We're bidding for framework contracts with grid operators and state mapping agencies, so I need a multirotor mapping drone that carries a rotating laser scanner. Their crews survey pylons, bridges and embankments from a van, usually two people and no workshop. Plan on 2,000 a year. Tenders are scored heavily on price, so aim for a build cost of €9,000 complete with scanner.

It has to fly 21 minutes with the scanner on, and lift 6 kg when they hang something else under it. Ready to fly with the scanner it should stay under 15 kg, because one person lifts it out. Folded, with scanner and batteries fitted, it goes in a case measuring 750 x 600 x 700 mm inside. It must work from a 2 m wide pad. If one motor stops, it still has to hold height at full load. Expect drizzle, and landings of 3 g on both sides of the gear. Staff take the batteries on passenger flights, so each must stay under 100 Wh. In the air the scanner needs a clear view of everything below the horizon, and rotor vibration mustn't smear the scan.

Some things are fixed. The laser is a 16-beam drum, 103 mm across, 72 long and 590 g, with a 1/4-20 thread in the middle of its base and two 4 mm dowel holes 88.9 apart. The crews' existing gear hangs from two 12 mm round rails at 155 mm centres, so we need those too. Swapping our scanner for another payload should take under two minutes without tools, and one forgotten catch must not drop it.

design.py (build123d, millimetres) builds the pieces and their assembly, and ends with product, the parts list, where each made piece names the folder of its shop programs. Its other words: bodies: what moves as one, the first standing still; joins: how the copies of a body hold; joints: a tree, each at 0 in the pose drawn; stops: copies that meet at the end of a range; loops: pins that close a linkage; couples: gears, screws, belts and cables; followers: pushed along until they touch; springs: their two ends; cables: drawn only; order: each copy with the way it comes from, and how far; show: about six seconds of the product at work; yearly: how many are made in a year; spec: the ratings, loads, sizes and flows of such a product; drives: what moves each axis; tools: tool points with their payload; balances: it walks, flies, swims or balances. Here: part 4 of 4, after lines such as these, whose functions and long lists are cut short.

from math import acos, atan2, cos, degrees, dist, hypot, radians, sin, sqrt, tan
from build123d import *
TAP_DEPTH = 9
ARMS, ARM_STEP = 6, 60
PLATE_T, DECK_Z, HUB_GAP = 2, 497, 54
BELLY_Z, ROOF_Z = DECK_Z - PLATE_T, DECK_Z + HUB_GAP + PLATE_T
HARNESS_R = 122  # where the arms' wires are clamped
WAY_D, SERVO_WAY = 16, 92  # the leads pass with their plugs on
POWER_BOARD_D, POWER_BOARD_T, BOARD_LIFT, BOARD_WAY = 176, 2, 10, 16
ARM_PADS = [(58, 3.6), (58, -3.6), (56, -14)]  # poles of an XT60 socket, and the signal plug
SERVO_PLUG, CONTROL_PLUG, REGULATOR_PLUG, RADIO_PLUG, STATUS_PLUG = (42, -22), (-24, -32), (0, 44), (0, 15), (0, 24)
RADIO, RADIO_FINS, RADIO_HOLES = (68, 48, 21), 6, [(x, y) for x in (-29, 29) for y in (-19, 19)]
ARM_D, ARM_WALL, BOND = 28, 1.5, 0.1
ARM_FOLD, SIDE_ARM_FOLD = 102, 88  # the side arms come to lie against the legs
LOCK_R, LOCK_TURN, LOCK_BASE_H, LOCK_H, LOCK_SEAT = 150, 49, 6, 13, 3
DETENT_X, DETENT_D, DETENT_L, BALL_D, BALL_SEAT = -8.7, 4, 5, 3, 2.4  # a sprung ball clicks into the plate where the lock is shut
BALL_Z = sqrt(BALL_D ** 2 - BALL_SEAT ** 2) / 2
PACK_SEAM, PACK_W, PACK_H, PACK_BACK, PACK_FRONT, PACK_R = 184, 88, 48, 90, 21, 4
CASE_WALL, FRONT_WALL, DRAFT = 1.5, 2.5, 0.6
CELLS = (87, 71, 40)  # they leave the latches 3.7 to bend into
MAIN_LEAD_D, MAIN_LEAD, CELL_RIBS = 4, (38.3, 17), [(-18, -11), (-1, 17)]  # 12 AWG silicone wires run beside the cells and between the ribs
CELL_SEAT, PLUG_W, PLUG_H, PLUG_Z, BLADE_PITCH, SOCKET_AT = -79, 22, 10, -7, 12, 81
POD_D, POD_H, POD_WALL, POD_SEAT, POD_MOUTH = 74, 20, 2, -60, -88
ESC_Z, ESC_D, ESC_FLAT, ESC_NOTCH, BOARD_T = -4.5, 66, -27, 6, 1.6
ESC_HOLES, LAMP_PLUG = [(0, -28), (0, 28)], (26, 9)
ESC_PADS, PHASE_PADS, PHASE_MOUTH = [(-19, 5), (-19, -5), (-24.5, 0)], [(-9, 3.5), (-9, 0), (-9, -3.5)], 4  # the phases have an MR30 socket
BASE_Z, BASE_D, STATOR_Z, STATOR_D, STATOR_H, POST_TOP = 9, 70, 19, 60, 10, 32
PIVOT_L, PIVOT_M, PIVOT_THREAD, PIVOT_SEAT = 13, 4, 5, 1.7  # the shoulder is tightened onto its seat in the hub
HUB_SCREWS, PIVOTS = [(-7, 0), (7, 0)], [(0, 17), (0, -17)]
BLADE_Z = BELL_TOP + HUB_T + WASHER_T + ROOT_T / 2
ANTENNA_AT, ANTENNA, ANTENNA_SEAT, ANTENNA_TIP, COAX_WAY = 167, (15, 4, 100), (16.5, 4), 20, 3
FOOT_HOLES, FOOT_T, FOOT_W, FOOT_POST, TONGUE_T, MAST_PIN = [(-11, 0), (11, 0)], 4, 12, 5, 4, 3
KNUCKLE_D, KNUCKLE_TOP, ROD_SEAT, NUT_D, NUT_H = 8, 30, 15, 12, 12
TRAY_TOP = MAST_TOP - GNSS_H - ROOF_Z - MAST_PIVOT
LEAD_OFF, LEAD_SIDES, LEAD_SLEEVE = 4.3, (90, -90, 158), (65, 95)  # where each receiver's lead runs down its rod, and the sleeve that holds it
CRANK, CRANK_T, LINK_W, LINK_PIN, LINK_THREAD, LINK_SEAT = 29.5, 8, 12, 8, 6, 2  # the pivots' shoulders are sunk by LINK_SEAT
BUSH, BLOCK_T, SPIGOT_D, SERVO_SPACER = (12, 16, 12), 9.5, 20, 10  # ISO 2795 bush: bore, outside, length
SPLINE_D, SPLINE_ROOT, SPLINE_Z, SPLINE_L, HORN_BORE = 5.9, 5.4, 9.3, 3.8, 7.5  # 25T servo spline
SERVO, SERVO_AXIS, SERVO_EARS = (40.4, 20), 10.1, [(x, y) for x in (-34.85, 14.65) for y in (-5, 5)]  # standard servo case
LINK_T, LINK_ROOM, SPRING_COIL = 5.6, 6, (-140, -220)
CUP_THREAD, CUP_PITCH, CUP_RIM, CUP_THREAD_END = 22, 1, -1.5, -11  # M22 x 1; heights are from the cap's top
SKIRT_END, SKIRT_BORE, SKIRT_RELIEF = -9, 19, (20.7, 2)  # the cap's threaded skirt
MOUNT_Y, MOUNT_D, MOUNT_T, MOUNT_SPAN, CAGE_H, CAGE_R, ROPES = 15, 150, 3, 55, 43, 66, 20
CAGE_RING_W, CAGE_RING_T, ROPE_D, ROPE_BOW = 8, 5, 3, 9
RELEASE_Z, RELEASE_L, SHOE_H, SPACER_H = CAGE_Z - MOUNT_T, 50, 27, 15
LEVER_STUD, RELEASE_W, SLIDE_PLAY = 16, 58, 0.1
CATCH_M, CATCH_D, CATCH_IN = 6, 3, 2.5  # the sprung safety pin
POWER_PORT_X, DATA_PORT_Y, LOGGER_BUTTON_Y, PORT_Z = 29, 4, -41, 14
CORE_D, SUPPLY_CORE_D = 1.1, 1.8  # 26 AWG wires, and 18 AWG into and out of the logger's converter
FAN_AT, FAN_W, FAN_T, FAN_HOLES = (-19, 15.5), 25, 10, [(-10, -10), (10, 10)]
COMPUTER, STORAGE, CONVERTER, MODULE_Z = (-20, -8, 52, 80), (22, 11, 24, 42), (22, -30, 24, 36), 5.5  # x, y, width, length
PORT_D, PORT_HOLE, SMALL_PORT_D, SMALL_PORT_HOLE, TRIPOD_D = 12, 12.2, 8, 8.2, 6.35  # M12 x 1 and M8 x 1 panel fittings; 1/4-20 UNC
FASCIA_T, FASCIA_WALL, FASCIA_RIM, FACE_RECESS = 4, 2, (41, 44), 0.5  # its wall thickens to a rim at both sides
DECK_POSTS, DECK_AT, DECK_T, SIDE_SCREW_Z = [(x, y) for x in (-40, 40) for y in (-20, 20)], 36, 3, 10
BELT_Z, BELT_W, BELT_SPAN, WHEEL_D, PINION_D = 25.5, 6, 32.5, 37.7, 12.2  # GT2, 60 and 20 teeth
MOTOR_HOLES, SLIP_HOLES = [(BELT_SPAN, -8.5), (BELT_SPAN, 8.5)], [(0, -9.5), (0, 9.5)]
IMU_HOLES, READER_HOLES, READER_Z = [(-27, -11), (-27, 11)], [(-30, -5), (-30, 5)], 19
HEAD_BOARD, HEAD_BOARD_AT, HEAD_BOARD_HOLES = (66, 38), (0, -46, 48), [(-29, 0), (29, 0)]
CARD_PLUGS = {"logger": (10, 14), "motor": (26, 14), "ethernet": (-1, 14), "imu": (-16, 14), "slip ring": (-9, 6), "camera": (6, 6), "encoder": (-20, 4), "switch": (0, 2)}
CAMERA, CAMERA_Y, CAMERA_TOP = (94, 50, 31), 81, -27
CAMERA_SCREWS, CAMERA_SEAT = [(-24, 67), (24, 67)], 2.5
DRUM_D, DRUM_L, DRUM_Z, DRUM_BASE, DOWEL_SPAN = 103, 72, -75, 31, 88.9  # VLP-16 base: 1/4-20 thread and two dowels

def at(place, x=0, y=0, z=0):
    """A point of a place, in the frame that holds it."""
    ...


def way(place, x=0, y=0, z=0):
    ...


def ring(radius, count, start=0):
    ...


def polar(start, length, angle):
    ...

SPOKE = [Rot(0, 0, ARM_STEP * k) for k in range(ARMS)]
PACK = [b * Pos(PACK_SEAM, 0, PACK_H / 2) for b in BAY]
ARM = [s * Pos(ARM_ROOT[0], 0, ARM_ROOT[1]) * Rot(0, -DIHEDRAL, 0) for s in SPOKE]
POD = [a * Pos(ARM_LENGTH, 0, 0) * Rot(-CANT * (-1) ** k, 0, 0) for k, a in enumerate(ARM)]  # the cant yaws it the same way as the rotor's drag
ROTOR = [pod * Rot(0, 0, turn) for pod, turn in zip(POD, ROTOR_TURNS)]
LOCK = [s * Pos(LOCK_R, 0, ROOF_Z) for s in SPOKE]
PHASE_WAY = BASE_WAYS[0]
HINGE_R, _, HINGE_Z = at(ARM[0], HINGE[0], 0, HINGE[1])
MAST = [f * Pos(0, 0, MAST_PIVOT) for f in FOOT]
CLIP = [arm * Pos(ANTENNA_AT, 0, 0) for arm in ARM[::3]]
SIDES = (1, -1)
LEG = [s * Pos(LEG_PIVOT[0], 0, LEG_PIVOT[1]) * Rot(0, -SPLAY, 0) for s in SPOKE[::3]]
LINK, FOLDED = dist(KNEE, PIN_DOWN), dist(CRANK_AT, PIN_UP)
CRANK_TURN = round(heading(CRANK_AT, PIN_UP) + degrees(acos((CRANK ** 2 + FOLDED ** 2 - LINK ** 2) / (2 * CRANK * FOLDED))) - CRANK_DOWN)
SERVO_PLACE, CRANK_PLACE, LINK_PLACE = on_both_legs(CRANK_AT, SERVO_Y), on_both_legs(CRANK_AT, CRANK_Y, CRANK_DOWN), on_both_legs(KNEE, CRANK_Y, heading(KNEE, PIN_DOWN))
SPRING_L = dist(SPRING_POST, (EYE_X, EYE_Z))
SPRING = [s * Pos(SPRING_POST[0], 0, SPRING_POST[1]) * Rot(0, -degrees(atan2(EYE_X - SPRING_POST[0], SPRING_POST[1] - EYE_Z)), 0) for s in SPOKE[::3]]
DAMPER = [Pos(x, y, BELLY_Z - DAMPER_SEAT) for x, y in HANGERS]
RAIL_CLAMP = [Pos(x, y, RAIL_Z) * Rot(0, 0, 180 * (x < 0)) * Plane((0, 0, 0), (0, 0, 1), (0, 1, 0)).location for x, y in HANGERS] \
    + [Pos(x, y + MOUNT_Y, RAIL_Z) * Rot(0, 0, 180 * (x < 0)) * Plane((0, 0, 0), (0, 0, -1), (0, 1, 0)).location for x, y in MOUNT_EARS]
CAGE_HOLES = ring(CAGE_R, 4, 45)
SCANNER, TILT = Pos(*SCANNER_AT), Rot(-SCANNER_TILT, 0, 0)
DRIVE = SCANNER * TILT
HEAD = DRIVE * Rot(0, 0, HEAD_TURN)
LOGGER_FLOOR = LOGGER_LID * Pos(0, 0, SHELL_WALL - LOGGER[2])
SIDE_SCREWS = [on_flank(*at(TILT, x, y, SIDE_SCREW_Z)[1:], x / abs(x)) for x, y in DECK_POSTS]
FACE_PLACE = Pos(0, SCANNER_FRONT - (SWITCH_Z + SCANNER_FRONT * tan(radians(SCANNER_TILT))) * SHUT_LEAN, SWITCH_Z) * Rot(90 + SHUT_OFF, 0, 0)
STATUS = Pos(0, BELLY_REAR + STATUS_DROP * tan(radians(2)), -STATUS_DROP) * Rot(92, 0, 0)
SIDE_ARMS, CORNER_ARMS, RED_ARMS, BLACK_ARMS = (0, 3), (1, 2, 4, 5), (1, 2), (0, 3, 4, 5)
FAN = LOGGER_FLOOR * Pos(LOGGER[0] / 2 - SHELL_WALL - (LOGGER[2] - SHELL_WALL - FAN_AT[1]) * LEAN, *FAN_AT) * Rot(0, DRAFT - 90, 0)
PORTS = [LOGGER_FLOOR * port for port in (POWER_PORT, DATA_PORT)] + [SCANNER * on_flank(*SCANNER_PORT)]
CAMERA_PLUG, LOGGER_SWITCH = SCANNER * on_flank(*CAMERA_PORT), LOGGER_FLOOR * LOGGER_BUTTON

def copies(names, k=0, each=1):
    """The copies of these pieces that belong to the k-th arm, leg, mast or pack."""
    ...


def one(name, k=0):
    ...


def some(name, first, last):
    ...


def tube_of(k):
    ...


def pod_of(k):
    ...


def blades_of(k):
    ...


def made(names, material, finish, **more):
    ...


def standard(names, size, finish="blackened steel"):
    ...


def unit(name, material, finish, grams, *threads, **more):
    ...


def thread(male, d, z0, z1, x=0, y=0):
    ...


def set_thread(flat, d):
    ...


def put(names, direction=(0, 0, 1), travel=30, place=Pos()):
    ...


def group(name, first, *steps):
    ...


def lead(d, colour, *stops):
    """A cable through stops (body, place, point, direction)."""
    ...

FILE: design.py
def cores(colours, *stops, d=CORE_D):
    """Thin wires that run side by side through the stops."""
    colours, through = colours.split(), lead(0, "", *stops)["through"]
    planes = [Plane(through[0][1], z_dir=through[0][2])]
    for _, point, along in through[1:]:
        last, along = planes[-1], Vector(along)
        planes.append(Plane(point, last.x_dir - (last.z_dir + along) * last.x_dir.dot(along) / (1 + last.z_dir.dot(along)), along))
    return [{"d": d, "finish": f"{colour} rubber", "through": [[body, list(plane.from_local_coords(beside)), along] for (body, _, along), plane in zip(through, planes)]}
            for colour, beside in zip(colours, ring(d / 2 + 0.25, len(colours)))]


X, Y, Z, BACK_X, BACK_Y, BACK_Z = (1, 0, 0), (0, 1, 0), (0, 0, 1), (-1, 0, 0), (0, -1, 0), (0, 0, -1)
CARBON = "phenolic laminate"
ALLOY, HARD_ALLOY, STAINLESS = "aluminium 6061-T6", "aluminium 7075-T6", "stainless steel 303"
WEAVE, ANODISED, BLACK, RED, GREY = "#2b2b2d plastic", "black anodised", "#1e1f21 plastic", "#d21f2c plastic", "#3a3a38 plastic"
MOTOR = "frameless outrunner motor kit 6010, 130 KV, 50 V 1200 W"
SERVO_UNIT = "digital servo 40 x 20, metal case, 270 deg, 2 N m, 7.4 V"
GEAR_MOTOR = "short coreless gear motor 22 x 35, 12 V 3 W, 90 rpm, 0.25 N m"
SLIP_RING = "capsule slip ring 12.5 mm, 12 circuits of 2 A, Ethernet"
ENCODER = "magnetic encoder ring and reader 32, 12800 steps, with index"
CONNECTOR = "battery blade connector, two 60 A blades and one with 3 signal contacts"
PLUNGER = "press-in ball spring plunger 4 x 5, 5 to 9 N"

# Screws and plain nuts on metal threads are set with threadlocker.
pieces = {
    **made("Lower plate, Upper plate, Arm tube, Side arm tube, Mast rod, Leg tube, Skid, Payload rail, Adapter plate, Payload plate", CARBON, WEAVE),
    **made("Hinge bracket, Motor base, Motor bell, Propeller cap, Mast foot, Retract plate, Retract bridge, Retract link, Crank block, Spring post, Spring collar, "
           "Rail clamp, Isolator top, Isolator base, Release clamp, Release shoe, Head yoke, Lidar plate", ALLOY, ANODISED),
    **made("Mast knuckle", HARD_ALLOY, ANODISED, threads=[thread(True, KNUCKLE_D, KNUCKLE_TOP, FOOT_POST)]),
    **made("Mast nut", ALLOY, ANODISED, threads=[thread(False, KNUCKLE_D, 0, NUT_H)]),
    **made("Damper cap", ALLOY, ANODISED, threads=[thread(True, CUP_THREAD, SKIRT_END, CUP_RIM - SKIRT_RELIEF[1])]),
    **made("Damper cup", ALLOY, ANODISED, threads=[thread(False, CUP_THREAD, CUP_RIM, CUP_THREAD_END)]),  # tightened on the cap's flange, with low-strength threadlocker
    **made("Bearing housing, Head spindle, Head spacer, Motor spacer, Drive deck, Motor plate, Leg plug", ALLOY, "aluminium"),
    **made("Propeller hub, Leg crank, Leg socket", HARD_ALLOY, ANODISED),
    **made("Leg axle", STAINLESS, "stainless steel"),
    **made("Motor shaft, Hinge pin", "stainless steel 420", "stainless steel"),
    **made("Battery bay, Pack case, Pack front, Pack latch, Belly cover", "PC-ABS V0", BLACK),
    **made("Top cover, Vent hood", "PC-ABS V0", "#303234 plastic"),
    **made("Receiver tray", "ABS", BLACK),
    **made("Skid tee, Propeller blade CW, Propeller blade CCW", "PA6-GF30", BLACK),
    **made("Root sleeve, Motor pod", "aluminium A380", "#1e1f21 paint"),
    "Front motor pod": {"folder": "motor_pod", "material": "aluminium A380", "finish": "#d21f2c paint"},
    **made("Arm lock", "PA6-GF30", RED),
    **made("Skid cushion", "rubber EPDM", "black rubber"),
    **made("Logger case, Logger lid", "PC-ABS V0", GREY),
    **made("Scanner shell", "aluminium A380", "#3a3a38 paint"),
    **made("Scanner fascia", "aluminium A380", "#c8601a paint"),
    **made("Antenna clip", "ASA", BLACK),
    **made("Head hood", "ASA", GREY),
    **made("Lidar cap", "ASA", "#ffa400 plastic"),
    **made("Power board, Speed controller, Scanner board", "FR4", "green plastic"),
    **standard("Bracket screw, Standoff screw, Belly screw, Front foot screw, Retract screw, Stop screw, Mount screw, Adapter screw, Housing screw, Camera screw", "ISO7380 M3x8"),
    **standard("Board screw, Radio screw, Cant screw, Tension screw", "ISO7380 M3x6"), **standard("Yoke screw, Leg screw, Scanner screw", "ISO7380 M3x10"), **standard("Rear foot screw, Spindle screw, Damper screw", "ISO7380 M3x12"),
    **standard("Cover screw, Crank screw", "ISO4762 M3x6"), **standard("Motor screw", "ISO4762 M3x8"), **standard("Collar screw, Rail screw", "ISO4762 M3x10"),
    **standard("Bridge screw, Pod screw", "ISO4762 M3x16"), **standard("Anti-drop screw", "ISO4762 M3x22"), **standard("Servo screw, Hub screw", "ISO4762 M3x25"), **standard("Pulley screw", "ISO4026 M3x3"),
    **standard("Lock screw", "ISO4762 M2.5x10"), **standard("Deck screw, Controller screw, Sensor screw", "ISO4762 M2x6"), **standard("Hood screw", "ISO10642 M3x10"),
    **standard("Bay screw, Socket screw, Module screw", "TAPPING 2.2x6.5"), **standard("Cap screw", "TAPPING 2.2x9.5"), **standard("Case screw", "TAPPING 2.9x9.5"),
    **standard("Lock nut", "ISO10511 M2.5"), **standard("Pod nut", "ISO10511 M3"), **standard("Tee nut", "ISO4032 M4"), **standard("Fan nut", "ISO4032 M2.5"), **standard("Fan screw", "ISO4762 M2.5x16"),
    **standard("Lock washer", "DIN137 M2.5"), **standard("Crank washer", "ISO7089 M3"), **standard("Lidar washer", "ISO7089 M6", "steel"),
    **standard("Hinge clip", "DIN6799 3.2"), **standard("Shaft clip", "DIN6799 6"), **standard("Friction washer", "NYLON M5", "white plastic"),
    **standard("Sleeve screw", "ISO7380 M3x5"), **standard("Axle screw", "ISO7380 M5x8"), **standard("Blade spring", "DIN137 M5"),
    **standard("Bracket dowel", "ISO2338 2x6", "steel"), **standard("Release pin", "ISO2338 3x8", "steel"),
    "Tee pin": unit("slotted spring pin ISO 8752 4 x 30", "spring steel", "blackened steel", 1.8),
    **standard("Mast pin", "ISO2338 3x12", "steel"), **standard("Lidar dowel", "ISO2338 4x10", "steel"),
    **standard("Motor bearing inner, Motor bearing outer", "BEARING 688", "steel"), **standard("Head bearing inner, Head bearing outer", "BEARING 6803", "steel"),
    "Blade screw": unit("low-head pivot screw M4, shoulder 5 x 13, 12.9", "steel", "blackened steel", 3, thread(True, PIVOT_M, -PIVOT_L, -PIVOT_L - PIVOT_THREAD)),
    "Link screw": unit("low-head pivot screw M6, shoulder 8 x 8, 12.9", "steel", "blackened steel", 6, thread(True, LINK_THREAD, -LINK_ROOM - LINK_SEAT, -LINK_ROOM - CRANK_T)),
    "Lock detent": unit(PLUNGER, "stainless steel", "stainless steel", 0.3), "Detent ball": unit(PLUNGER, "stainless steel", "stainless steel", 0.1),
    "Safety catch": unit("spring indexing plunger M6 with pull knob, pin 3", "steel", "blackened steel", 7, thread(True, CATCH_M, 0, -TAP_DEPTH)),
    "Pod grommet": unit("rubber cable sleeve, bore 16, 14 long", "rubber", "black rubber", 0.7),
    "Gap pad": unit("self-adhesive thermal gap pad 22 x 40, 3 W/m K", "silicone", "grey rubber", 6),
    "Lead sleeve": unit("adhesive-lined heat-shrink tube, 30 long", "TPE", "black rubber", 0.5),
    "Damper spacer": unit("aluminium spacer 3.2 x 16 x 2", "aluminium", ANODISED, 1),
    "Damper sleeve": unit("aluminium spacer 3.2 x 6 x 15", "aluminium", ANODISED, 0.8),
    "Anti-drop washer": unit("penny washer 3.2 x 15 x 1, stainless", "stainless steel", "stainless steel", 1.3),
    "Motor grommet": unit("open grommet for a 12 mm hole in 4.5 mm plate", "rubber", "black rubber", 0.6),
    "Lidar screw": unit("button head screw 1/4-20 x 1/2", "steel", "steel", 4, thread(True, TRIPOD_D, 0, -12.7)),
    "Diamond pin": unit("diamond locating pin, hardened and ground, head 4 g6, shank 3 m6", "steel", "steel", 0.6),
    "Camera plug nut": unit("thin panel nut M8 x 1", "brass", "chrome", 0.8, thread(False, SMALL_PORT_D, 0, 2.5)),
    "Panel nut": unit("thin panel nut M12 x 1", "brass", "chrome", 1.2, thread(False, PORT_D, 0, 2.5)),
    "Lead grommet": unit("slide-in strain relief grommet for 5 mm cable", "rubber", "black rubber", 1),
    "Arm grommet": unit("open grommet for a 22 mm hole", "rubber", "black rubber", 1),
    "Cable clamp": unit("self-adhesive nylon cable clamp 21 mm", "PA6", BLACK, 1),
    "Plate grommet": unit("open grommet for a 16 mm hole in 2 mm plate", "rubber", "black rubber", 1),
    "Sealed grommet": unit("slit membrane grommet for a 16 mm hole in 2 mm plate", "rubber", "black rubber", 1),  # closed with silicone round the leads
    "Servo grommet": unit("open grommet for a 16 mm hole in 2 mm plate", "rubber", "black rubber", 1),
    "Plate nut": unit("broaching nut M3 for laminate, knurled shank", "steel", "steel", 0.3, thread(False, 3, -1.5, 1.5)),
    "Servo spacer": unit("aluminium spacer 3.2 x 6 x 10", "aluminium", ANODISED, 0.5),
    "Crank bush": unit("sintered bronze bush 12 x 16 x 12", "bronze", "bronze", 7),
    "Crank stop": unit("round steel standoff M3 x 8", "steel", "blackened steel", 0.8, thread(False, 3, 0, CRANK_T)),
    "Coupling sleeve": unit("silicone tube, bore 4.8, 6 long", "silicone", "black rubber", 0.5),
    "Shaft shim": unit("shim ring 8 x 10.5 x 0.5", "steel", "steel", 0.2),
    "Spindle circlip": unit("external circlip DIN 471 17 x 1", "spring steel", "blackened steel", 0.8, flexible=True),
    "Hub standoff": unit("round aluminium standoff M3 x 54", "aluminium", ANODISED, 2.4, thread(False, 3, 0, 10), thread(False, 3, HUB_GAP, HUB_GAP - 10)),
    "Board standoff": unit("hexagon standoff M3 x 10", "brass", "brass", 1.6, thread(False, 3, 0, BOARD_LIFT)),
    "Payload standoff": unit("hexagon standoff M3 x 15", "aluminium", ANODISED, 0.9, thread(False, 3, 0, SPACER_H)),
    "Clamp lever": unit("ratcheting clamping lever M4 x 16", "steel", RED, 6, thread(True, 4, 0, -LEVER_STUD)),
    "Cell stack": unit("lithium polymer battery, 6 pouch cells, 22.2 V 4500 mAh", "lithium polymer", "aluminium", 505),
    "Pack monitor": unit("6S protection, balancing and gauge module with thermistor, precharge, serial data, 5 V standby, power switch button and four LEDs, 60 A", "FR4", "#8a8d90 plastic", 20),
    "Pack plug": unit(CONNECTOR + ", receptacle with floating spring contacts", "PA6", BLACK, 5),
    "Pack socket": unit(CONNECTOR + ", board header with screw flanges", "copper", "brass", 7),
    "Flight controller": unit("flight controller with inertial unit and barometer, 8 W", "aluminium", "#55585c paint", 66),
    "Inertial unit": unit("inertial measurement unit, CAN", "aluminium", "#55585c paint", 40),
    "Regulator": unit("power management unit 52 V to 9 V 3 A", "aluminium", "#55585c paint", 45),
    "Radio": unit("video and control radio 2.4 GHz, finned case with fan, 9 V 8 W", "aluminium", "#55585c paint", 70, *[thread(False, 3, 0, 6, x, y) for x, y in RADIO_HOLES]),
    "Status lamp": unit("status LED lamp module 1 W", "PC", "#d8d8d0 plastic", 12),
    "Arm lamp": unit("navigation LED lamp module 12 V 0.5 W", "PC", "#d8d8d0 plastic", 1),
    "Antenna": unit("flat stick antenna 2.4 GHz with coaxial lead", "ABS", BLACK, 12),

    "GNSS receiver": unit("GNSS and compass receiver, CAN", "ASA", "#f0efe6 plastic", 45),
    "Stator": unit(MOTOR, "electrical steel", "copper", 115), "Magnet ring": unit(MOTOR, "steel", "blackened steel", 55),
    "Leg servo": unit(SERVO_UNIT, "aluminium", "aluminium", 70), "Servo shaft": unit(SERVO_UNIT, "steel", "steel", 2, thread(False, 3, SPLINE_Z + SPLINE_L, 6.5)),
    "Leg spring": unit("extension spring 1 x 8 x 80, one long hook, 220 long when free, 0.3 N/mm", "stainless spring steel 301", "stainless steel", 10, flexible=True),
    "Rail damper": unit("silicone damping ring 15 x 6 x 10, 30 Shore A", "silicone", "black rubber", 1.7),
    "Isolator": unit("circular wire rope isolator 140 x 43, aluminium rings and stainless ropes, 8 kg static, 5 g shock", "aluminium", "#77756f paint", 130,  # rings 90 g, ropes 40 g
                     *[thread(False, 3, z, z + CAGE_RING_T, x, y) for x, y in CAGE_HOLES for z in (0, CAGE_H - CAGE_RING_T)]),
    "Computer": unit("embedded computer module with heat sink, two Ethernet ports, 12 V 15 W", "aluminium", "aluminium", 140),
    "Storage": unit("solid state drive 480 GB", "aluminium", "aluminium", 12),
    "Converter": unit("DC converter 12-50 V to 12 V 90 W with fuse", "aluminium", "aluminium", 40),
    "Fan": unit("axial fan 25 x 25 x 10, 12 V 1 W", "PBT-GF30", BLACK, 8),
    "Power plug": unit("circular power connector M12, T-coded panel socket with plug, 4 poles of 12 A", "brass", "chrome", 18, thread(True, PORT_D, 0, -6)),
    "Round plug": unit("circular connector M12, keyed panel socket with plug, 17 poles of 1.5 A", "brass", "chrome", 18, thread(True, PORT_D, 0, -6)),
    "Camera plug": unit("circular connector M8, keyed panel socket with plug, 6 poles of 1.5 A", "brass", "chrome", 7, thread(True, SMALL_PORT_D, 0, -5)),
    **{name: unit("panel push button 12 mm, 24 V 2 A", "stainless steel", "#55585c paint", 8, thread(True, PORT_D, 0, -11)) for name in ("Scanner switch", "Logger switch")},
    "Camera": unit("colour camera module, Ethernet, 12 V 3 W", "aluminium", "#3a3a38 paint", 110, *[thread(False, 3, 0, -7, x, y - CAMERA_Y) for x, y in CAMERA_SCREWS]),
    "Lidar": unit("16-beam lidar drum, 100 m, 12 V 8 W", "aluminium", "#23262b paint", 590, thread(False, TRIPOD_D, 0, -7.1)),
    "Head motor": unit(GEAR_MOTOR, "steel", "steel", 60, *[thread(False, 2, 0, 5, x - BELT_SPAN, y) for x, y in MOTOR_HOLES]), "Head motor shaft": unit(GEAR_MOTOR, "steel", "steel", 2),
    "Slip ring": unit(SLIP_RING, "PC", BLACK, 8), "Slip ring rotor": unit(SLIP_RING, "PC", BLACK, 3),
    "Encoder ring": unit(ENCODER, "steel", "steel", 18), "Encoder reader": unit(ENCODER, "zinc", "zinc", 4),
    "Scanner inertial unit": unit("inertial measurement unit, SPI", "aluminium", "#c8601a paint", 8),
    "Head pulley": unit("timing pulley GT2, 60 teeth, 6 mm belt, D bore 17", "aluminium", "aluminium", 22, set_thread(8, WHEEL_D)),
    "Motor pulley": unit("timing pulley GT2, 20 teeth, 6 mm belt, D bore 4", "aluminium", "aluminium", 3, set_thread(1.5, PINION_D)),
    "Belt": unit("timing belt round-tooth 2 mm, 6 wide, endless, 150 long, 75 teeth", "rubber", "black rubber", 1.5),
}
bodies, joins, joints, stops, drives, loops, springs, followers, cables = {"frame": []}, [], [], [], [], [], [], [], []
HUB, ROOF = Pos(0, 0, DECK_Z), Pos(0, 0, ROOF_Z)
BOARD_TOP = BOARD_LIFT + POWER_BOARD_T
CARD, CARD_TOP = DRIVE * Pos(*HEAD_BOARD_AT), BOARD_T + 2

# The hub's lower half
order = [{"put": ["Lower plate-1"]}, put(copies("Plate grommet, Servo grommet", 0, 2)),
         *[step for k in range(ARMS) for step in (group(f"bracket {k + 1}", one("Hinge bracket", k), put(copies("Bracket dowel", k, 2), BACK_Z), put(copies("Bracket dowel", ARMS // 2 + k, 4))), put(f"@bracket {k + 1}"))],
         put(some("Bracket screw", 1, 12), BACK_Z), put(some("Hub standoff", 1, 12)), put(some("Standoff screw", 1, 8), BACK_Z),
         put(some("Retract bridge", 1, 2), BACK_Z), put(some("Bridge screw", 1, 8), BACK_Z), put("Radio-1", BACK_Z), put(some("Radio screw", 1, 4)),
         group("power", "Power board-1", put(some("Pack socket", 1, 6)), put(some("Socket screw", 1, 12), BACK_Z), put(some("Board standoff", 1, 4), BACK_Z), put(some("Board screw", 1, 4))), put("@power", Z, 80),
         group("belly", "Belly cover-1", put("Status lamp-1", Z, 20, STATUS), put("Lead grommet-1")), put("@belly", BACK_Z, 60), put(some("Belly screw", 1, 4), BACK_Z, 50)]
joins += [*[[c, "Lower plate-1", "snap"] for c in copies("Plate grommet, Servo grommet", 0, 2)], *[[c, "Upper plate-1", "snap"] for c in some("Sealed grommet", 1, 2)],
          ["Status lamp-1", "Belly cover-1", "glue"], ["Vent hood-1", "Top cover-1", "glue"], *[[c, "Upper plate-1", "press"] for c in some("Plate nut", 1, 6)],
          *[[c, "Upper plate-1", "glue"] for c in ("Flight controller-1", "Inertial unit-1", "Inertial unit-2", "Regulator-1", *some("Cable clamp", 1, 6))]]

# Arms, rotors and blades
for k in range(ARMS):
    arm, lock, rotor, pod, spoke = f"arm {k + 1}", f"lock {k + 1}", f"rotor {k + 1}", POD[k], SPOKE[k]
    inner, outer = copies("Motor bearing inner", k, 2), copies("Motor bearing outer", k, 2)
    lower_washers, upper_washers = copies("Friction washer", k, 2), copies("Friction washer", ARMS + k, 2)
    aerial = copies("Antenna clip, Antenna", SIDE_ARMS.index(k)) if k in SIDE_ARMS else []
    detent = f"detent {k + 1}"
    bodies[lock], bodies[detent] = copies("Arm lock, Lock detent", k), copies("Detent ball", k)
    bodies[arm] = [tube_of(k), pod_of(k), *copies("Root sleeve, Arm grommet, Arm lamp, Cant screw, Pod grommet, Gap pad, Speed controller, Motor base, Motor grommet, Stator", k),
                   *copies("Controller screw, Pod screw, Pod nut", k, 2), *copies("Motor screw, Sleeve screw", k, 4), *outer, *aerial]
    bodies[rotor] = [*copies("Magnet ring, Motor bell, Motor shaft, Motor spacer, Shaft shim, Shaft clip, Propeller hub, Propeller cap", k), *copies("Hub screw, Blade screw, Blade spring", k, 2), *inner, *lower_washers, *upper_washers]
    fold = SIDE_ARM_FOLD if aerial else ARM_FOLD
    joints += [{"name": lock, "type": "hinge", "on": "frame", "moves": lock, "at": at(LOCK[k]), "axis": Z, "range": [-LOCK_TURN, LOCK_TURN], "holds_by": [one("Detent ball", k), "Upper plate-1"]},
               {"name": detent, "type": "slide", "on": lock, "moves": detent, "at": at(LOCK[k], DETENT_X, 0, BALL_Z), "axis": Z, "range": [0, BALL_D / 2 + 0.1 - BALL_Z]},
               {"name": arm, "type": "hinge", "on": "frame", "moves": arm, "at": at(spoke, HINGE_R, 0, HINGE_Z), "axis": way(spoke, *Y), "range": [0, fold], "after": {lock: LOCK_TURN},
                "holds_by": copies("Arm lock, Root sleeve", k)},
               {"name": rotor, "type": "hinge", "on": arm, "moves": rotor, "at": at(pod, 0, 0, STATOR_Z), "axis": way(pod, 0, 0, 1 if k % 2 else -1)}]
    followers += [{"joint": detent, "between": [one("Detent ball", k), "Upper plate-1"], "toward": -1}]
    stops += [{"joint": lock, "at": -s * LOCK_TURN, "between": [one("Arm lock", k), head]} for s, head in zip(SIDES, copies("Bracket screw", ARMS + k, 2))]
    stops += [{"joint": arm, "at": 0, "between": [one("Root sleeve", k), "Upper plate-1"]},
              {"joint": arm, "at": fold, "between": [pod_of(k), one("Skid tee", SIDE_ARMS.index(k))] if aerial else [one("Root sleeve", k), "Lower plate-1"]}]
    drives += [{"joint": rotor, "by": copies("Stator, Magnet ring", k), "rated": 1.2, "peak": 2.2, "speed": 32000}]
    for i, blade in enumerate(blades_of(k)):
        name = f"blade {2 * k + i + 1}"
        bodies[name] = [blade]
        joints += [{"name": name, "type": "hinge", "on": rotor, "moves": name, "at": at(ROTOR[k], *PIVOTS[i], BLADE_Z), "axis": way(pod, 0, 0, 1 if i else -1), "range": [0, 180], "holds_by": [upper_washers[i], blade]}]
    joins += [[tube_of(k), one("Root sleeve", k), "glue"], [pod_of(k), tube_of(k), "clamp"], [one("Arm lamp", k), pod_of(k), "glue"], [*copies("Arm grommet, Root sleeve", k), "snap"], [*copies("Stator, Motor base", k), "glue"],
              [*copies("Magnet ring, Motor bell", k), "glue"], [*copies("Motor shaft, Motor bell", k), "press"], [*copies("Shaft clip, Motor shaft", k), "snap"], [*copies("Hinge clip, Hinge pin", k), "snap"],
              *[[c, one("Motor base", k), "press"] for c in outer], *[[c, one("Motor shaft", k), "press"] for c in inner]]
    joins += [[*copies("Lock detent, Arm lock", k), "press"], *[[c, pod_of(k), "glue"] for c in copies("Pod grommet, Gap pad", k)], [*copies("Motor grommet, Motor base", k), "snap"],
              *[[c, one("Hinge bracket", k), "press"] for c in copies("Bracket dowel", k, 2) + copies("Bracket dowel", ARMS // 2 + k, 4)]]
    joins += [[aerial[0], tube_of(k), "glue"], [aerial[1], aerial[0], "glue"]] if aerial else []
    order += [group(f"bell {k + 1}", one("Motor bell", k), put(one("Motor shaft", k), Z, 50, pod), put(one("Magnet ring", k), BACK_Z, 40, pod)),
              group(f"motor {k + 1}", one("Motor base", k), put([inner[0], outer[0]], BACK_Z, 20, pod), put(one("Motor spacer", k), Z, 30, pod), put([inner[1], outer[1]], Z, 20, pod),
                    put(one("Motor grommet", k), Z, 20, pod), put(one("Stator", k), Z, 30, pod), put(f"@bell {k + 1}", Z, 40, pod), put(one("Shaft shim", k), BACK_Z, 10, pod), put(one("Shaft clip", k), BACK_X, 50, pod)),
              group(f"pod {k + 1}", pod_of(k), put(one("Pod grommet", k), BACK_X, 60, pod)),
              group(arm, tube_of(k), *([put(aerial[0], X, 200, ARM[k]), put(aerial[1], BACK_Z, 40, ARM[k])] if aerial else []),
                    put(one("Root sleeve", k), BACK_X, 50, ARM[k]), put(one("Arm grommet", k), BACK_X, 20, ARM[k]),
                    put(copies("Sleeve screw", 2 * k, 2), Y, 10, ARM[k]), put(copies("Sleeve screw", 2 * k + 1, 2), BACK_Y, 10, ARM[k]),
                    put(f"@pod {k + 1}", X, 40, pod), put(one("Cant screw", k), Y if k % 2 else BACK_Y, 10, pod), put(copies("Pod screw", k, 2), BACK_Y, 20, pod), put(copies("Pod nut", k, 2), Y, 10, pod),
                    put(one("Arm lamp", k), X, 10, pod), put(one("Gap pad", k), Z, 30, pod), put(one("Speed controller", k), Z, 30, pod),
                    put(copies("Controller screw", k, 2), Z, 30, pod), put(f"@motor {k + 1}", Z, 30, pod), put(copies("Motor screw", k, 4), BACK_Z, 40, pod)),
              put("@" + arm, X, 60, spoke), put(one("Hinge pin", k), BACK_Y, 45, spoke), put(one("Hinge clip", k), X, 20, spoke)]

# Legs
for k, s in enumerate(SIDES):
    side, place = ("right", "left")[k], LEG[k]
    leg, crank, link = f"{side} leg", f"{side} crank", f"{side} link"
    rear_plate, front_plate = copies("Retract plate", k, 2)
    crank_pin, leg_pin = copies("Link screw", k, 2)
    cushions = copies("Skid cushion", k, 2)
    rear_screws, front_screws = ([one("Axle screw", i), *copies("Retract screw", i, 3)] for i in (2 * k, 2 * k + 1))
    bodies[leg] = [*copies("Leg socket, Leg tube, Leg plug, Spring collar, Collar screw, Skid tee, Tee pin, Clamp lever, Tee nut, Skid", k), *copies("Leg screw", k, 2), *cushions, leg_pin]
    bodies[crank], bodies[link] = [*copies("Leg crank, Servo shaft, Crank washer, Crank screw", k), crank_pin], copies("Retract link", k)
    joints += [{"name": crank, "type": "hinge", "on": "frame", "moves": crank, "at": at(CRANK_PLACE[k], z=-CRANK_T - BUSH[2] / 2), "axis": [0, -s, 0], "range": [0, CRANK_TURN]},
               {"name": link, "type": "hinge", "on": crank, "moves": link, "at": at(LINK_PLACE[k], 0, 0, LINK_ROOM / 2), "axis": [0, -s, 0]},
               {"name": leg, "type": "hinge", "on": "frame", "moves": leg, "at": at(place), "axis": [0, -s, 0]}]  # link and leg follow the crank, which sets their range
    loops += [{"between": [link, leg], "at": at(LINK_PLACE[k], LINK, 0, LINK_ROOM / 2), "axis": Y}]
    drives += [{"joint": crank, "by": copies("Leg servo, Servo shaft", k), "rated": 0.7, "peak": 2, "speed": 70}]
    stops += [{"joint": crank, "at": 0, "between": copies("Leg crank, Crank stop", k)}]
    springs += [{"copy": one("Leg spring", k), "from": ["frame", at(SPRING[k])], "to": [leg, at(SPRING[k], 0, 0, -SPRING_L)]}]
    joins += [[*copies("Leg plug, Leg tube", k), "glue"], [*copies("Crank bush, Crank block", k), "press"], [*copies("Spring collar, Leg tube", k), "clamp"], [*copies("Skid tee, Leg tube", k), "clamp"], [*copies("Skid, Skid tee", k), "glue"],
              [*copies("Tee pin, Skid tee", k), "press"], *[[c, one("Skid", k), "press"] for c in cushions]]
    order += [group(f"{side} tee", one("Skid tee", k), put(one("Tee pin", k), Y, 35, place)),
              group(leg, one("Leg tube", k), put(one("Leg plug", k), Z, 30, place), put(one("Spring collar", k), Z, 220, place), put(one("Collar screw", k), Y, 20, place), put(one("Leg socket", k), Z, 40, place),
                    put(copies("Leg screw", k, 2), BACK_X, 15, place), put(f"@{side} tee", BACK_Z, 60, place), put(one("Clamp lever", k), Y, 30, place), put(one("Tee nut", k), BACK_Y, 20, place), put(one("Skid", k), Y, 300, place),
                    put(cushions[0], Y, 30, place), put(cushions[1], BACK_Y, 30, place), put(one("Retract link", k), BACK_Y), put(leg_pin, BACK_Y)),
              group(f"{side} block", one("Crank block", k), put(one("Crank bush", k), Y)),
              group(f"{side} retract", rear_plate, put(one("Crank stop", k), Y), put(one("Stop screw", k), BACK_Y), put(f"@{side} block", BACK_Y), put(copies("Servo spacer", k, 4), BACK_Y),
                    put(copies("Leg servo, Servo shaft", k), BACK_Y), put(copies("Servo screw", k, 4), BACK_Y, 40), *[put(c, Y) for c in copies("Leg crank, Crank washer, Crank screw", k)],
                    put(copies("Leg axle, Spring post", k), Y), put(rear_screws[:2], BACK_Y, 40), put("@" + leg, Y, 60), put(crank_pin, Y, 40),
                    put(front_plate, Y), put(front_screws[:2], Y)),
              put(f"@{side} retract", BACK_Z, 60), put(rear_screws[2:], BACK_Y), put(front_screws[2:], Y),
              {"put": [one("Leg spring", k)], "in_place": "opened"}]  # its eyes are open hooks

# The hub's upper half and the masts; the leads of arms, servos, radio and lamp are plugged into the open power board first
order += [put(some("Battery bay", 1, 6), Z, 80), *[group(f"lock {k + 1}", one("Arm lock", k), put(copies("Lock detent, Detent ball", k), BACK_Z)) for k in range(ARMS)],
          group("roof", "Upper plate-1", put(some("Plate nut", 1, 6), BACK_Z), *[put(f"@lock {k + 1}") for k in range(ARMS)], put(some("Lock screw", 1, 6)), put(some("Lock washer", 1, 6), BACK_Z),
                put(some("Lock nut", 1, 6) + some("Cable clamp", 1, 6), BACK_Z)), put("@roof", Z, 120),
          put(some("Bracket screw", 13, 24) + some("Standoff screw", 9, 16) + some("Bay screw", 1, 12)), put(["Flight controller-1", "Inertial unit-1", "Inertial unit-2", "Regulator-1"]), put(some("Sealed grommet", 1, 2)),
          group("cover", "Top cover-1", put("Vent hood-1")), put("@cover", Z, 50), put(some("Cover screw", 1, 4))]
for k, place in enumerate(MAST):
    mast, collar = f"mast {k + 1}", f"mast nut {k + 1}"
    bodies[mast], bodies[collar] = copies("Mast knuckle, Mast rod, Lead sleeve, Receiver tray, GNSS receiver", k), copies("Mast nut", k)
    joints += [{"name": mast, "type": "hinge", "on": "frame", "moves": mast, "at": at(place), "axis": way(place, *Y), "range": [0, 90], "after": {collar: 900}, "holds_by": copies("Mast nut, Mast foot", k)},
               {"name": collar, "type": "screw", "on": mast, "moves": collar, "at": at(place), "axis": Z, "pitch": 1, "range": [0, 900]}]  # it frees the mast here; no stop keeps it from running on up the thread
    joins += [[*copies("Mast pin, Mast foot", k), "press"], [*copies("Mast rod, Mast knuckle", k), "glue"], [*copies("Lead sleeve, Mast rod", k), "glue"],
              [*copies("Receiver tray, Mast rod", k), "glue"], [*copies("GNSS receiver, Receiver tray", k), "glue"]]
    order += [group(mast, one("Mast foot", k), put(one("Mast knuckle", k)), put(one("Mast pin", k), Y, 20, place), put(one("Mast nut", k))), put("@" + mast),
              put(copies("Rear foot screw", k, 2) if k < 2 else some("Front foot screw", 1, 2)), *[put(c) for c in copies("Mast rod, Lead sleeve, Receiver tray, GNSS receiver", k)]]

# Payload mount, scanner and logger
bodies["head"] = [*copies("Head spindle, Head spacer, Spindle circlip, Encoder ring, Head pulley, Pulley screw, Slip ring rotor, Coupling sleeve, Head yoke, Lidar plate, Lidar, Lidar washer, Lidar screw, Lidar cap, Head hood"),
                  "Lidar dowel-1", "Diamond pin-1", *copies("Head bearing inner, Yoke screw, Cap screw, Hood screw", 0, 2), *some("Spindle screw", 1, 4)]
bodies["head motor"] = [*copies("Head motor shaft, Motor pulley"), "Pulley screw-2"]
joints += [{"name": "head", "type": "hinge", "on": "frame", "moves": "head", "at": at(DRIVE), "axis": way(DRIVE, *Z)},
           {"name": "head motor", "type": "hinge", "on": "frame", "moves": "head motor", "at": at(DRIVE, BELT_SPAN, 0, DECK_AT), "axis": way(DRIVE, *Z)}]
drives += [{"joint": "head", "by": copies("Head motor, Head motor shaft"), "rated": 0.7, "peak": 1.4, "speed": 180}]
joins += [*[[one("Rail clamp", k), one("Payload rail", k // 2 % 2), "clamp"] for k in range(8)], *[[c, "Release clamp-1", "press"] for c in some("Release pin", 1, 2)],
          *[[c, "Bearing housing-1", "press"] for c in some("Head bearing outer", 1, 2)], *[[c, "Head spindle-1", "press"] for c in some("Head bearing inner", 1, 2)],
          ["Encoder ring-1", "Head spindle-1", "glue"], *[["Coupling sleeve-1", c, "press"] for c in copies("Head spindle, Slip ring rotor")], *[[c, "Lidar plate-1", "press"] for c in copies("Lidar dowel, Diamond pin")]]
for k in range(len(DAMPER)):
    load_ring, rebound_ring = copies("Rail damper", k, 2)
    order += [put(c, BACK_Z) for c in copies("Damper spacer, Damper cap, Damper screw", k)]
    order += [group(f"damper {k + 1}", one("Damper cup", k), put(load_ring), put(one("Damper sleeve", k)), put(one("Rail clamp", k), BACK_Z),
                    *[put(c) for c in copies("Anti-drop washer, Anti-drop screw", k)], put(rebound_ring)), put(f"@damper {k + 1}", BACK_Z)]
order += [group("release", "Release clamp-1", put(some("Release pin", 1, 2))),
          group("isolator", "Isolator base-1", put("@release", BACK_Z), put(some("Mount screw", 13, 16)), put("Isolator-1"), put(some("Mount screw", 9, 12), BACK_Z),
                put("Isolator top-1"), put(some("Mount screw", 5, 8)), put(some("Rail clamp", 5, 8)), put(some("Mount screw", 1, 4), BACK_Z)),
          put("@isolator", BACK_Z, 100), put(some("Payload rail", 1, 2), Y, 320), *[put(one("Rail screw", k), Y, 11, clamp) for k, clamp in enumerate(RAIL_CLAMP)],
          group("head", "Head spindle-1", put("Head yoke-1", BACK_Z, 20, HEAD), put(some("Spindle screw", 1, 4), BACK_Z, 20, HEAD), put("Lidar plate-1", X, 20, HEAD), put(some("Yoke screw", 1, 2), X, 20, HEAD),
                put(copies("Lidar dowel, Diamond pin"), X, 20, HEAD), put("Lidar-1", BACK_X, 60, HEAD), *[put(c, X, 20, HEAD) for c in copies("Lidar washer, Lidar screw, Lidar cap")],
                put(some("Cap screw", 1, 2), BACK_X, 80, HEAD), put("Head hood-1", Z, 70, HEAD), put(some("Hood screw", 1, 2), Z, 20, HEAD)),
          group("head drive", "Motor plate-1", put(copies("Head motor, Head motor shaft"), Z, 30, DRIVE), put(some("Deck screw", 1, 2), BACK_Z, 20, DRIVE), put("Motor pulley-1", BACK_Z, 20, DRIVE), put("Pulley screw-2", BACK_X, 6, DRIVE)),
          group("deck", "Drive deck-1", put(copies("Slip ring, Slip ring rotor"), Z, 30, DRIVE), put("Scanner inertial unit-1", Z, 30, DRIVE), put(some("Deck screw", 3, 6), Z, 30, DRIVE)),
          group("shell", "Scanner shell-1", put("Round plug-2", Z, 10, PORTS[2]), put("Panel nut-3", BACK_Z, 5, PORTS[2]), put("Camera plug-1", Z, 10, CAMERA_PLUG), put("Camera plug nut-1", BACK_Z, 5, CAMERA_PLUG)),
          group("scanner", "Scanner fascia-1", put("Scanner switch-1", Z, 20, FACE_PLACE), put("Panel nut-4", BACK_Z, 10, FACE_PLACE), put("Scanner board-1", Z, 60, DRIVE), put(some("Sensor screw", 1, 2), Z, 60, DRIVE),
                put("Bearing housing-1", Z, 80, DRIVE), put(some("Housing screw", 1, 4), BACK_Z, 20, DRIVE),
                put(copies("Head bearing inner, Head bearing outer", 0), BACK_Z, 20, DRIVE), put("Head spacer-1", Z, 80, DRIVE), put(copies("Head bearing inner, Head bearing outer", 1), Z, 80, DRIVE), put("@head", BACK_Z, 60, DRIVE),
                put("Spindle circlip-1", Z, 80, DRIVE), put("Encoder ring-1", Z, 80, DRIVE), put("Encoder reader-1", Z, 80, DRIVE), put(some("Sensor screw", 3, 4), Z, 80, DRIVE), put("Head pulley-1", Z, 80, DRIVE),
                put("Pulley screw-1", BACK_X, 12, HEAD), put("Coupling sleeve-1", Z, 30, DRIVE), put("@deck", Z, 80, DRIVE),
                put("@head drive", Z, 40, DRIVE), {"put": ["Belt-1"], "in_place": "wound"},  # the pulley drops into the slack loop that lies under the deck
                put(some("Tension screw", 1, 2), Z, 60, DRIVE),  # tightened from above while the motor is pulled outward
                put(some("Scanner screw", 9, 12), Z, 60, DRIVE), put("@shell", Z, 120, DRIVE),
                *[put(one("Scanner screw", 4 + k), Z, 30, place) for k, place in enumerate(SIDE_SCREWS)], put("Camera-1", Y, 60), put(some("Camera screw", 1, 2))),
          group("logger", "Logger case-1", *[step for k, plug in enumerate(copies("Power plug, Round plug")) for step in (put(plug, Z, 10, PORTS[k]), put(one("Panel nut", k), BACK_Z, 5, PORTS[k]))],
                put("Logger switch-1", Z, 20, LOGGER_SWITCH), put("Panel nut-5", BACK_Z, 10, LOGGER_SWITCH),
                put("Fan-1", Z, 50), put(some("Fan screw", 1, 2), BACK_Z, 20, FAN), put(some("Fan nut", 1, 2), Z, 10, FAN), put(copies("Computer, Storage, Converter"), Z, 50), put(some("Module screw", 1, 12), Z, 50),
                put("Logger lid-1"), put(some("Case screw", 5, 8))),
          group("payload", "Payload plate-1", put(some("Payload standoff", 1, 4)), put(some("Adapter screw", 3, 6), BACK_Z), put("@scanner", BACK_Z), put(some("Scanner screw", 1, 4)), put("@logger", Y, 150), put(some("Case screw", 1, 4)),
                group("adapter", "Adapter plate-1", put("Release shoe-1"), put(some("Adapter screw", 1, 2), BACK_Z)), put("@adapter"), put(some("Adapter screw", 7, 10))),
          put("@payload", BACK_Y, 450), put("Clamp lever-3", X, 22), put("Safety catch-1", BACK_X, 22)]

# Propellers and packs
for k, (pod, pack) in enumerate(zip(POD, PACK)):
    latches = copies("Pack latch", k, 2)
    order += [put(names, Z, 25, pod) for names in (one("Propeller hub", k), copies("Friction washer", k, 2))] + [put(blade, Z, 120, pod) for blade in blades_of(k)[::-1 if k % 2 else 1]]
    order += [put(names, Z, 25, pod) for names in (copies("Friction washer", ARMS + k, 2), copies("Blade spring", k, 2), one("Propeller cap", k), copies("Hub screw, Blade screw", k, 2))]
    order += [group(f"front {k + 1}", one("Pack front", k), put(one("Pack monitor", k), BACK_X, 30, pack)),
              group(f"pack {k + 1}", one("Pack case", k), put(one("Pack plug", k), X, 100, pack), put(latches, X, 50, pack), put(one("Cell stack", k), X, 110, pack), put(f"@front {k + 1}", X, 30, pack)),
              put(f"@pack {k + 1}", X, 100, pack)]
    joins += [[*copies("Pack front, Pack case", k), "weld"], [*copies("Pack monitor, Pack front", k), "glue"], [*copies("Cell stack, Pack case", k), "glue"], [*copies("Pack plug, Pack case", k), "glue"],
              [one("Pack socket", k), "Power board-1", "solder"], *[[c, one("Pack case", k), "weld"] for c in latches], *[[c, one("Battery bay", k), "snap"] for c in latches]]

# Rails
#   44.4 V, 180 A: six packs, two in series and three in parallel, each behind its own 60 A switch; blade sockets on the power board. Six rotors at 1200 W and all else take 168 A.
#   18 V 5 A (payload), and 7.4 V 5 A for each leg's servo: three fused converters on the power board.
#   9 V 3 A (avionics, radio, status lamp): the regulator, behind a 2 A fuse.  12 V 7.5 A (logger, scanner, camera): the logger's converter.
# Consumers
#   Rotor motors: a speed controller in each pod, whose shunt limits it to 30 A (2.2 N m) and 1200 W. Its 2.5 mm2 wires and signal lead run through the arm to an XT60 socket
#     behind a 40 A fuse and a GH plug; the three phases have an MR30 plug and slack to lift the motor off, the lamp a GH plug.
#   Packs: two 12 AWG (3.3 mm2) silicone leads carry 11 A in a hover and 56 A at the peak. Seven cell taps go to each monitor;
#     its two data lines and 5 V standby go to the plug. They reach the common line and the flight controller through optocouplers.
#   Leg servos: three-core leads from the power board, pulsed by the flight controller; each has its own potentiometer and stall cut-off.
#   GNSS receivers, inertial units, status lamp, radio: CAN leads to the flight controller; coaxial leads from the radio to the antennas.
#   Logger: its 18 V lead has a T-coded M12 plug (IEC 61076-2-111), which fits neither data socket.
#   Head motor: bridge on the scanner board; encoder, inertial unit and switch go to that board.
#   Lidar: 8 cores (12 V, sync, their returns, two Ethernet pairs) through the slip ring to the scanner board.  Camera: 6 cores (12 V, return, two pairs) to that board.
#     It passes all four pairs to the M12 lead and the computer's two Ethernet ports. Of the M12's 17 poles 8 carry Ethernet, 4 the supply and 2 the serial line.
#   There are no brakes. A stick command stops the motors; the button of any pack signals over the common data line, and all six monitors open their switches.
F, PAIR, POWER_AND_DATA = "frame", "red black", "red black grey white"
MONITOR_BACK, PLUG_TAGS, MAIN_BEND = PACK_FRONT - FRONT_WALL - 5, 6 - PACK_BACK, 3 * MAIN_LEAD_D
snaking = lambda k, end, pitch, swing, z: [(f"arm {k + 1}", ARM[k], (x, swing * (-1) ** i, z), X) for i, x in enumerate(range(10 + pitch, end, pitch))]  # slack that a folding arm draws out
for k in range(ARMS):
    arm, hub, pod, pack = f"arm {k + 1}", SPOKE[k] * HUB, POD[k], PACK[k]
    for d, colour, pad, high, (x, y) in zip((3.2, 3.2, 2), ("red", "black", "grey"), ARM_PADS, (0, 3.6, 6.6), ESC_PADS):
        cables += [lead(d, colour, (F, hub, (*pad, BOARD_TOP + 4), Z), (F, hub, (*pad, BOARD_TOP + 18), Z), (F, hub, (90, 0, 40 + high), X), (F, hub, (HARNESS_R, 0, 37 + high), X), (F, hub, (150, 0, 27 + high), X),
                        (arm, ARM[k], (10, 0, high - 4), X), *snaking(k, 320, 30, 8, high - 4), (arm, pod, (-52, y / 2, 0.8 if y else 4), X), (arm, pod, (-34, 0.8 * y, 0.5 if y else 1), X), (arm, pod, (x, y, ESC_Z + BOARD_T + d / 2), X))]
    for i, (_, y), (x_up, y_up) in zip((1, 0, -1), PHASE_PADS, [polar(PHASE_WAY, 1.9, turn) for turn in (110, 200, 290)]):
        cables += [lead(3.2, "black", *[(arm, pod, *stop) for stop in (((PHASE_MOUTH - 8, y, 0), X), ((12, y, 0.4), X), ((21, y / 3, 2.8 + 2.4 * i), X), ((27, -7, 3 + 3.2 * i), BACK_Y), ((18, -13.5, 3.8 + 3.2 * i), BACK_X),
                                                                       ((11.5 - 3.2 * i, -5, 5.4), Y), ((13.5 - 2.3 * i, 4 + 2.3 * i, 5.6), (1, 1, 0)), ((x_up, y_up, 12), Z), ((x_up, y_up, STATOR_Z - 2.5), Z))])]
    cables += cores(PAIR, (arm, pod, (*LAMP_PLUG, ESC_Z + BOARD_T + 2), Z), (arm, pod, (29, 4, 4), (1, -1, 0)), (arm, pod, (POD_D / 2 - 3, 2, 2), X))
    cables += [lead(1, "white", (F, pack, (CELL_SEAT + CELLS[0], 2.5 * tap, 8), X), (F, pack, (MONITOR_BACK, 2.5 * tap, 8), X)) for tap in range(-3, 4)]  # cell taps
    for s, colour in zip(SIDES, ("red", "black")):  # main leads: from the cells to the monitor's switch, and from there to the plug
        y, z = s * MAIN_LEAD[0], MAIN_LEAD[1]
        cables += [lead(MAIN_LEAD_D, colour, (F, pack, (CELL_SEAT + CELLS[0], s * 20, 0), X), (F, pack, (MONITOR_BACK, s * 20, 0), X)),
                   lead(MAIN_LEAD_D, colour, (F, pack, (MONITOR_BACK, y, z), BACK_X), (F, pack, (PLUG_TAGS + MAIN_BEND, y, z), BACK_X), (F, pack, (PLUG_TAGS, y, z - MAIN_BEND), BACK_Z),
                        (F, pack, (PLUG_TAGS, y - s * MAIN_BEND, PLUG_Z), (0, -s, 0)), (F, pack, (PLUG_TAGS, s * PLUG_W / 2, PLUG_Z), (0, -s, 0)))]
    for y, colour in ((2, "yellow"), (0, "grey"), (-2, "white")):  # two data lines and standby, 26 AWG
        cables += [lead(1.2, colour, (F, pack, (MONITOR_BACK + 2, y, -17), BACK_Z), (F, pack, (9, y, -20.75), BACK_X), (F, pack, (CELL_SEAT, y, -20.75), BACK_X),
                        (F, pack, (PLUG_TAGS, y, -16), Z), (F, pack, (PLUG_TAGS, y, PLUG_Z - PLUG_H / 2), Z))]
for k, s in enumerate(SIDES):
    arm, clip = f"arm {SIDE_ARMS[k] + 1}", CLIP[k]
    cables += [*cores("red brown orange", (F, SERVO_PLACE[k], (SERVO_AXIS, 0, -22), X), (F, HUB, (s * 168, -73, -25), Z), (F, HUB, (s * 148, -66, -11), (-s, 0, 0)), (F, HUB, (s * 99, -36, -19), Y),
                      (F, HUB, (s * 98, -18, -19), Y), (F, HUB, (s * SERVO_WAY, 1.5, -5), Z), (F, HUB, (s * SERVO_WAY, 1.5, 12), Z), (F, HUB, (s * 68, -17, 28), (-s, -0.6, 0)),
                      (F, HUB, (s * SERVO_PLUG[0], SERVO_PLUG[1], BOARD_TOP + 6), BACK_Z)),
               lead(1.4, "black", (F, HUB, (s * 3, 24, -14), Y), (F, HUB, (s * 3, 50, -1), Z), (F, HUB, (s * 12, 42, 6), (s, -2, 0)), (F, HUB, (s * 95, -2.5, 5), (s, 0, 0)), (F, HUB, (s * 145, -2.5, 20), (s, 0, 0.2)),
                    (arm, ARM[SIDE_ARMS[k]], (10, 0, -8), X), *snaking(SIDE_ARMS[k], ANTENNA_AT - 25, 19, 7, -8),
                    (arm, ARM[SIDE_ARMS[k]], (ANTENNA_AT - 9, 2, -2), X), (arm, clip, (0, ARM_D / 2 - 3, 0), Y), (arm, clip, (0, ANTENNA_SEAT[0], 0), Y)),
               lead(3, "black", (F, ROOF, (s * 33, 8, 8), (-s, 0, 0)), (F, ROOF, (s * 21, 8, 8), (-s, 0, 0)))]
INTO_COVER = [*[[((s * 80, -80, 5), (s, 1, 0)), ((s * 80, -59, 2.5), (-s, 1, 0)), ((s * 21, -22, 6), (-s, 0, 0))] for s in SIDES],
              [((-36, 141, 18), BACK_Z), ((-22, 124, 2.5), BACK_Y), ((-32, 80, 4), BACK_Y), ((-28, 52, 4), (1, -1, 0)), ((-15, 32, 6), BACK_Y)]]
for k, place in enumerate(MAST):
    mast, (x, y) = f"mast {k + 1}", polar((0, 0), 1, LEAD_SIDES[k])
    cables += [lead(3, "black", (mast, place, (22 * x, 22 * y, TRAY_TOP - 3), (-x, -y, -1)), (mast, place, (LEAD_OFF * x, LEAD_OFF * y, TRAY_TOP - 40), BACK_Z), (mast, place, (LEAD_OFF * x, LEAD_OFF * y, 55), BACK_Z),
                    (mast, place, (9 * x, 9 * y, 20), BACK_Z), *[(F, ROOF, *stop) for stop in INTO_COVER[k]])]
through_board = lambda x, plug: [(F, HUB, (x, -38, 5), Y), (F, HUB, (x, -10, 5), Y), (F, HUB, (x, 0, BOARD_TOP + 4), Z), (F, HUB, (x / 2, plug[1] / 2, BOARD_TOP + 5 + plug[1] / 2), Y), (F, HUB, (*plug, BOARD_TOP + 4), BACK_Z)]

cables += [lead(4, "grey", (F, ROOF, (0, -32, 14), BACK_Y), (F, ROOF, (0, -50, -1), BACK_Z), (F, ROOF, (0, -50, -5), BACK_Z), (F, HUB, (*CONTROL_PLUG, BOARD_TOP + 4), BACK_Z)),
           *cores("red black orange", (F, ROOF, (0, 55, 10), BACK_Y), (F, ROOF, (0, 43, -1), BACK_Z), (F, HUB, (*REGULATOR_PLUG, BOARD_TOP + 4), BACK_Z)),
           lead(3, "black", (F, ROOF, (12, 55, 7), BACK_Y), (F, ROOF, (12, 32, 7), BACK_Y)),
           lead(3, "black", (F, HUB, (3, -24, -15), BACK_Y), (F, HUB, (1.5, -48, -1), Z), *through_board(1.5, RADIO_PLUG)),
           lead(2.4, "black", (F, Pos(0, 0, BELLY_Z) * STATUS, (0, 0, -6), BACK_Z), (F, HUB, (3, -70, -18), Y), (F, HUB, (3.8, -51.5, -1), Z), *through_board(5, STATUS_PLUG)),
           lead(5, "white", (F, HUB, (-3.5, -50, BOARD_LIFT), BACK_Z), (F, HUB, (-2.8, -50, -4), BACK_Z), (F, HUB, (-18, -68, -21), (-1, -0.7, 0)), (F, HUB, (-56, -75, -7), BACK_X), (F, HUB, (-66, -75, -7), BACK_X), (F, HUB, (-92, -78, -45), BACK_Z),
                (F, HUB, (-35, -72, -120), (1, 0, -0.3)), (F, HUB, (36, -58, -136), (1, 0.5, -0.3)), (F, HUB, (70, -14, -162), (0.1, 1, -0.7)), (F, HUB, (50, 20, -188), (-1, 0.6, -0.5)), (F, PORTS[0], (0, 0, 20), BACK_Z)) | {"finish": "white plastic"},
           lead(6, "grey", (F, PORTS[2], (0, 0, 20), Z), (F, SCANNER, (106, 62, 49), (0.5, 1, -0.1)), (F, SCANNER, (146, 146, 46), Y), (F, PORTS[1], (0, 0, 60), BACK_Z), (F, PORTS[1], (0, 0, 20), BACK_Z)),
           *cores(PAIR, (F, PORTS[0], (-3, 0, -6), BACK_Z), (F, LOGGER_FLOOR, (POWER_PORT_X - 3, CONVERTER[1] - CONVERTER[3] / 2, PORT_Z), Y), d=SUPPLY_CORE_D),
           *cores(POWER_AND_DATA, (F, PORTS[1], (0, 0, -6), BACK_Z), (F, LOGGER_FLOOR, (0, DATA_PORT_Y, PORT_Z), BACK_X)),
           *[lead(2.4, "blue", (F, PORTS[1], (0, s * 3, -6), BACK_Z), (F, LOGGER_FLOOR, (0, DATA_PORT_Y + s * 5, PORT_Z), BACK_X)) for s in SIDES],  # Ethernet of lidar and camera
           *[core for y, d in ((CONVERTER[1], SUPPLY_CORE_D), (STORAGE[1], CORE_D))
             for core in cores(PAIR, (F, LOGGER_FLOOR, (16, y, MODULE_Z + 4), BACK_X), (F, LOGGER_FLOOR, (0, y, MODULE_Z + 4), BACK_X), d=d)],
           *cores(PAIR, (F, FAN, (0, 0, FAN_T), Z), (F, LOGGER_FLOOR, (28, FAN_AT[0], PORT_Z), BACK_X)),
           *cores(PAIR, (F, LOGGER_SWITCH, (0, 0, -11), BACK_Z), (F, LOGGER_FLOOR, (28, LOGGER_BUTTON_Y, PORT_Z), BACK_X)),
           lead(3, "black", (F, CAMERA_PLUG, (0, 0, 14), Z), (F, SCANNER, (70, 38, 28), (-0.2, 0.1, -1)), (F, SCANNER, (53, 53, -3), (-0.6, 0.7, -1)), (F, SCANNER, (43, 65, CAMERA_TOP), BACK_Z)),
           lead(3, "black", (F, CAMERA_PLUG, (0, 0, -5), BACK_Z), (F, DRIVE, (29, 23, 49), BACK_X), (F, DRIVE, (17, 10, 52), BACK_Y), (F, CARD, (18, 20, 16), BACK_Y), (F, CARD, (*CARD_PLUGS["camera"], CARD_TOP), BACK_Z))]
cables += [*cores(POWER_AND_DATA, (F, PORTS[2], (0, 0, -6), BACK_Z), (F, DRIVE, (26, 15, 65), BACK_X), (F, DRIVE, (13, 2, 65), BACK_Y), (F, CARD, (12, 26, 14), BACK_Y), (F, CARD, (*CARD_PLUGS["logger"], CARD_TOP), BACK_Z)),
           *cores(PAIR, (F, DRIVE, (BELT_SPAN, -10.5, 66), BACK_Y), (F, CARD, (*CARD_PLUGS["motor"], CARD_TOP), BACK_Z)),
           lead(3, "grey", (F, DRIVE, (0, 0, DECK_AT + DECK_T + 18), Z), (F, DRIVE, (-6, -18, 67), BACK_Y), (F, CARD, (*CARD_PLUGS["slip ring"], CARD_TOP), BACK_Z)),
           lead(3, "blue", (F, CARD, (*CARD_PLUGS["ethernet"], CARD_TOP), Z), (F, DRIVE, (6, -18, 64), Y), (F, DRIVE, (8, 4, 66), Y), (F, DRIVE, (23, 19, 66), X), (F, PORTS[2], (0, 3.5, -6), Z)),  # Ethernet of lidar and camera
           lead(2, "black", (F, DRIVE, (-24, -2, DECK_AT + DECK_T + 11), Z), (F, DRIVE, (-20, -17, 62), BACK_Y), (F, CARD, (*CARD_PLUGS["imu"], CARD_TOP), BACK_Z)),
           lead(2, "black", (F, DRIVE, (-24, -5, READER_Z + 2.5), BACK_Y), (F, CARD, (*CARD_PLUGS["encoder"], -2), Z)),
           *cores(PAIR, (F, SCANNER * FACE_PLACE, (0, 0, -11 - FACE_RECESS), BACK_Z), (F, CARD, (*CARD_PLUGS["switch"], -2), Z)),
           lead(3, "grey", ("head", HEAD, (0, 0, DECK_AT + DECK_T - 12), BACK_Z), ("head", HEAD, (0, 0, -4), BACK_Z), ("head", HEAD, (10, 0, -14), X), ("head", HEAD, (20, 0, DRUM_Z + DRUM_D / 2), BACK_Z))]

spread = {f"blade {i + 1}": 90 for i in range(2 * ARMS)}
spin = lambda turns: {f"rotor {k + 1}": 360 * turns for k in range(ARMS)}

product = {
    "name": "Hexacopter mapping drone with lidar",
    "yearly": 2000,
    "pieces": pieces, "bodies": bodies, "joins": joins, "joints": joints, "stops": stops, "loops": loops, "springs": springs, "followers": followers, "drives": drives, "cables": cables, "order": order,
    "couples": [{"follows": "head motor", "drive": "head", "between": ["Motor pulley-1", "Head pulley-1"], "belt": "Belt-1"}],
    "tools": [{"on": "Release clamp-1", "at": [0, MOUNT_Y, RELEASE_Z], "payload_kg": 6}],
    "balances": True,  # it flies
    "show": [{"move": spread, "seconds": 1.2},
             {"move": {**spin(3), "head": 180}, "seconds": 1, "steady": True},
             {"move": {**spin(14), "head": 860, "right crank": CRANK_TURN, "left crank": CRANK_TURN}, "seconds": 3.8, "steady": True},
             {"move": {**spin(18), "head": 1080}, "seconds": 1.3, "steady": True}],
    "spec": {"grams": 11600, "size": [None, None, 727], "volts": 44.4, "watts": 1500, "run_hours": 0.35},
}
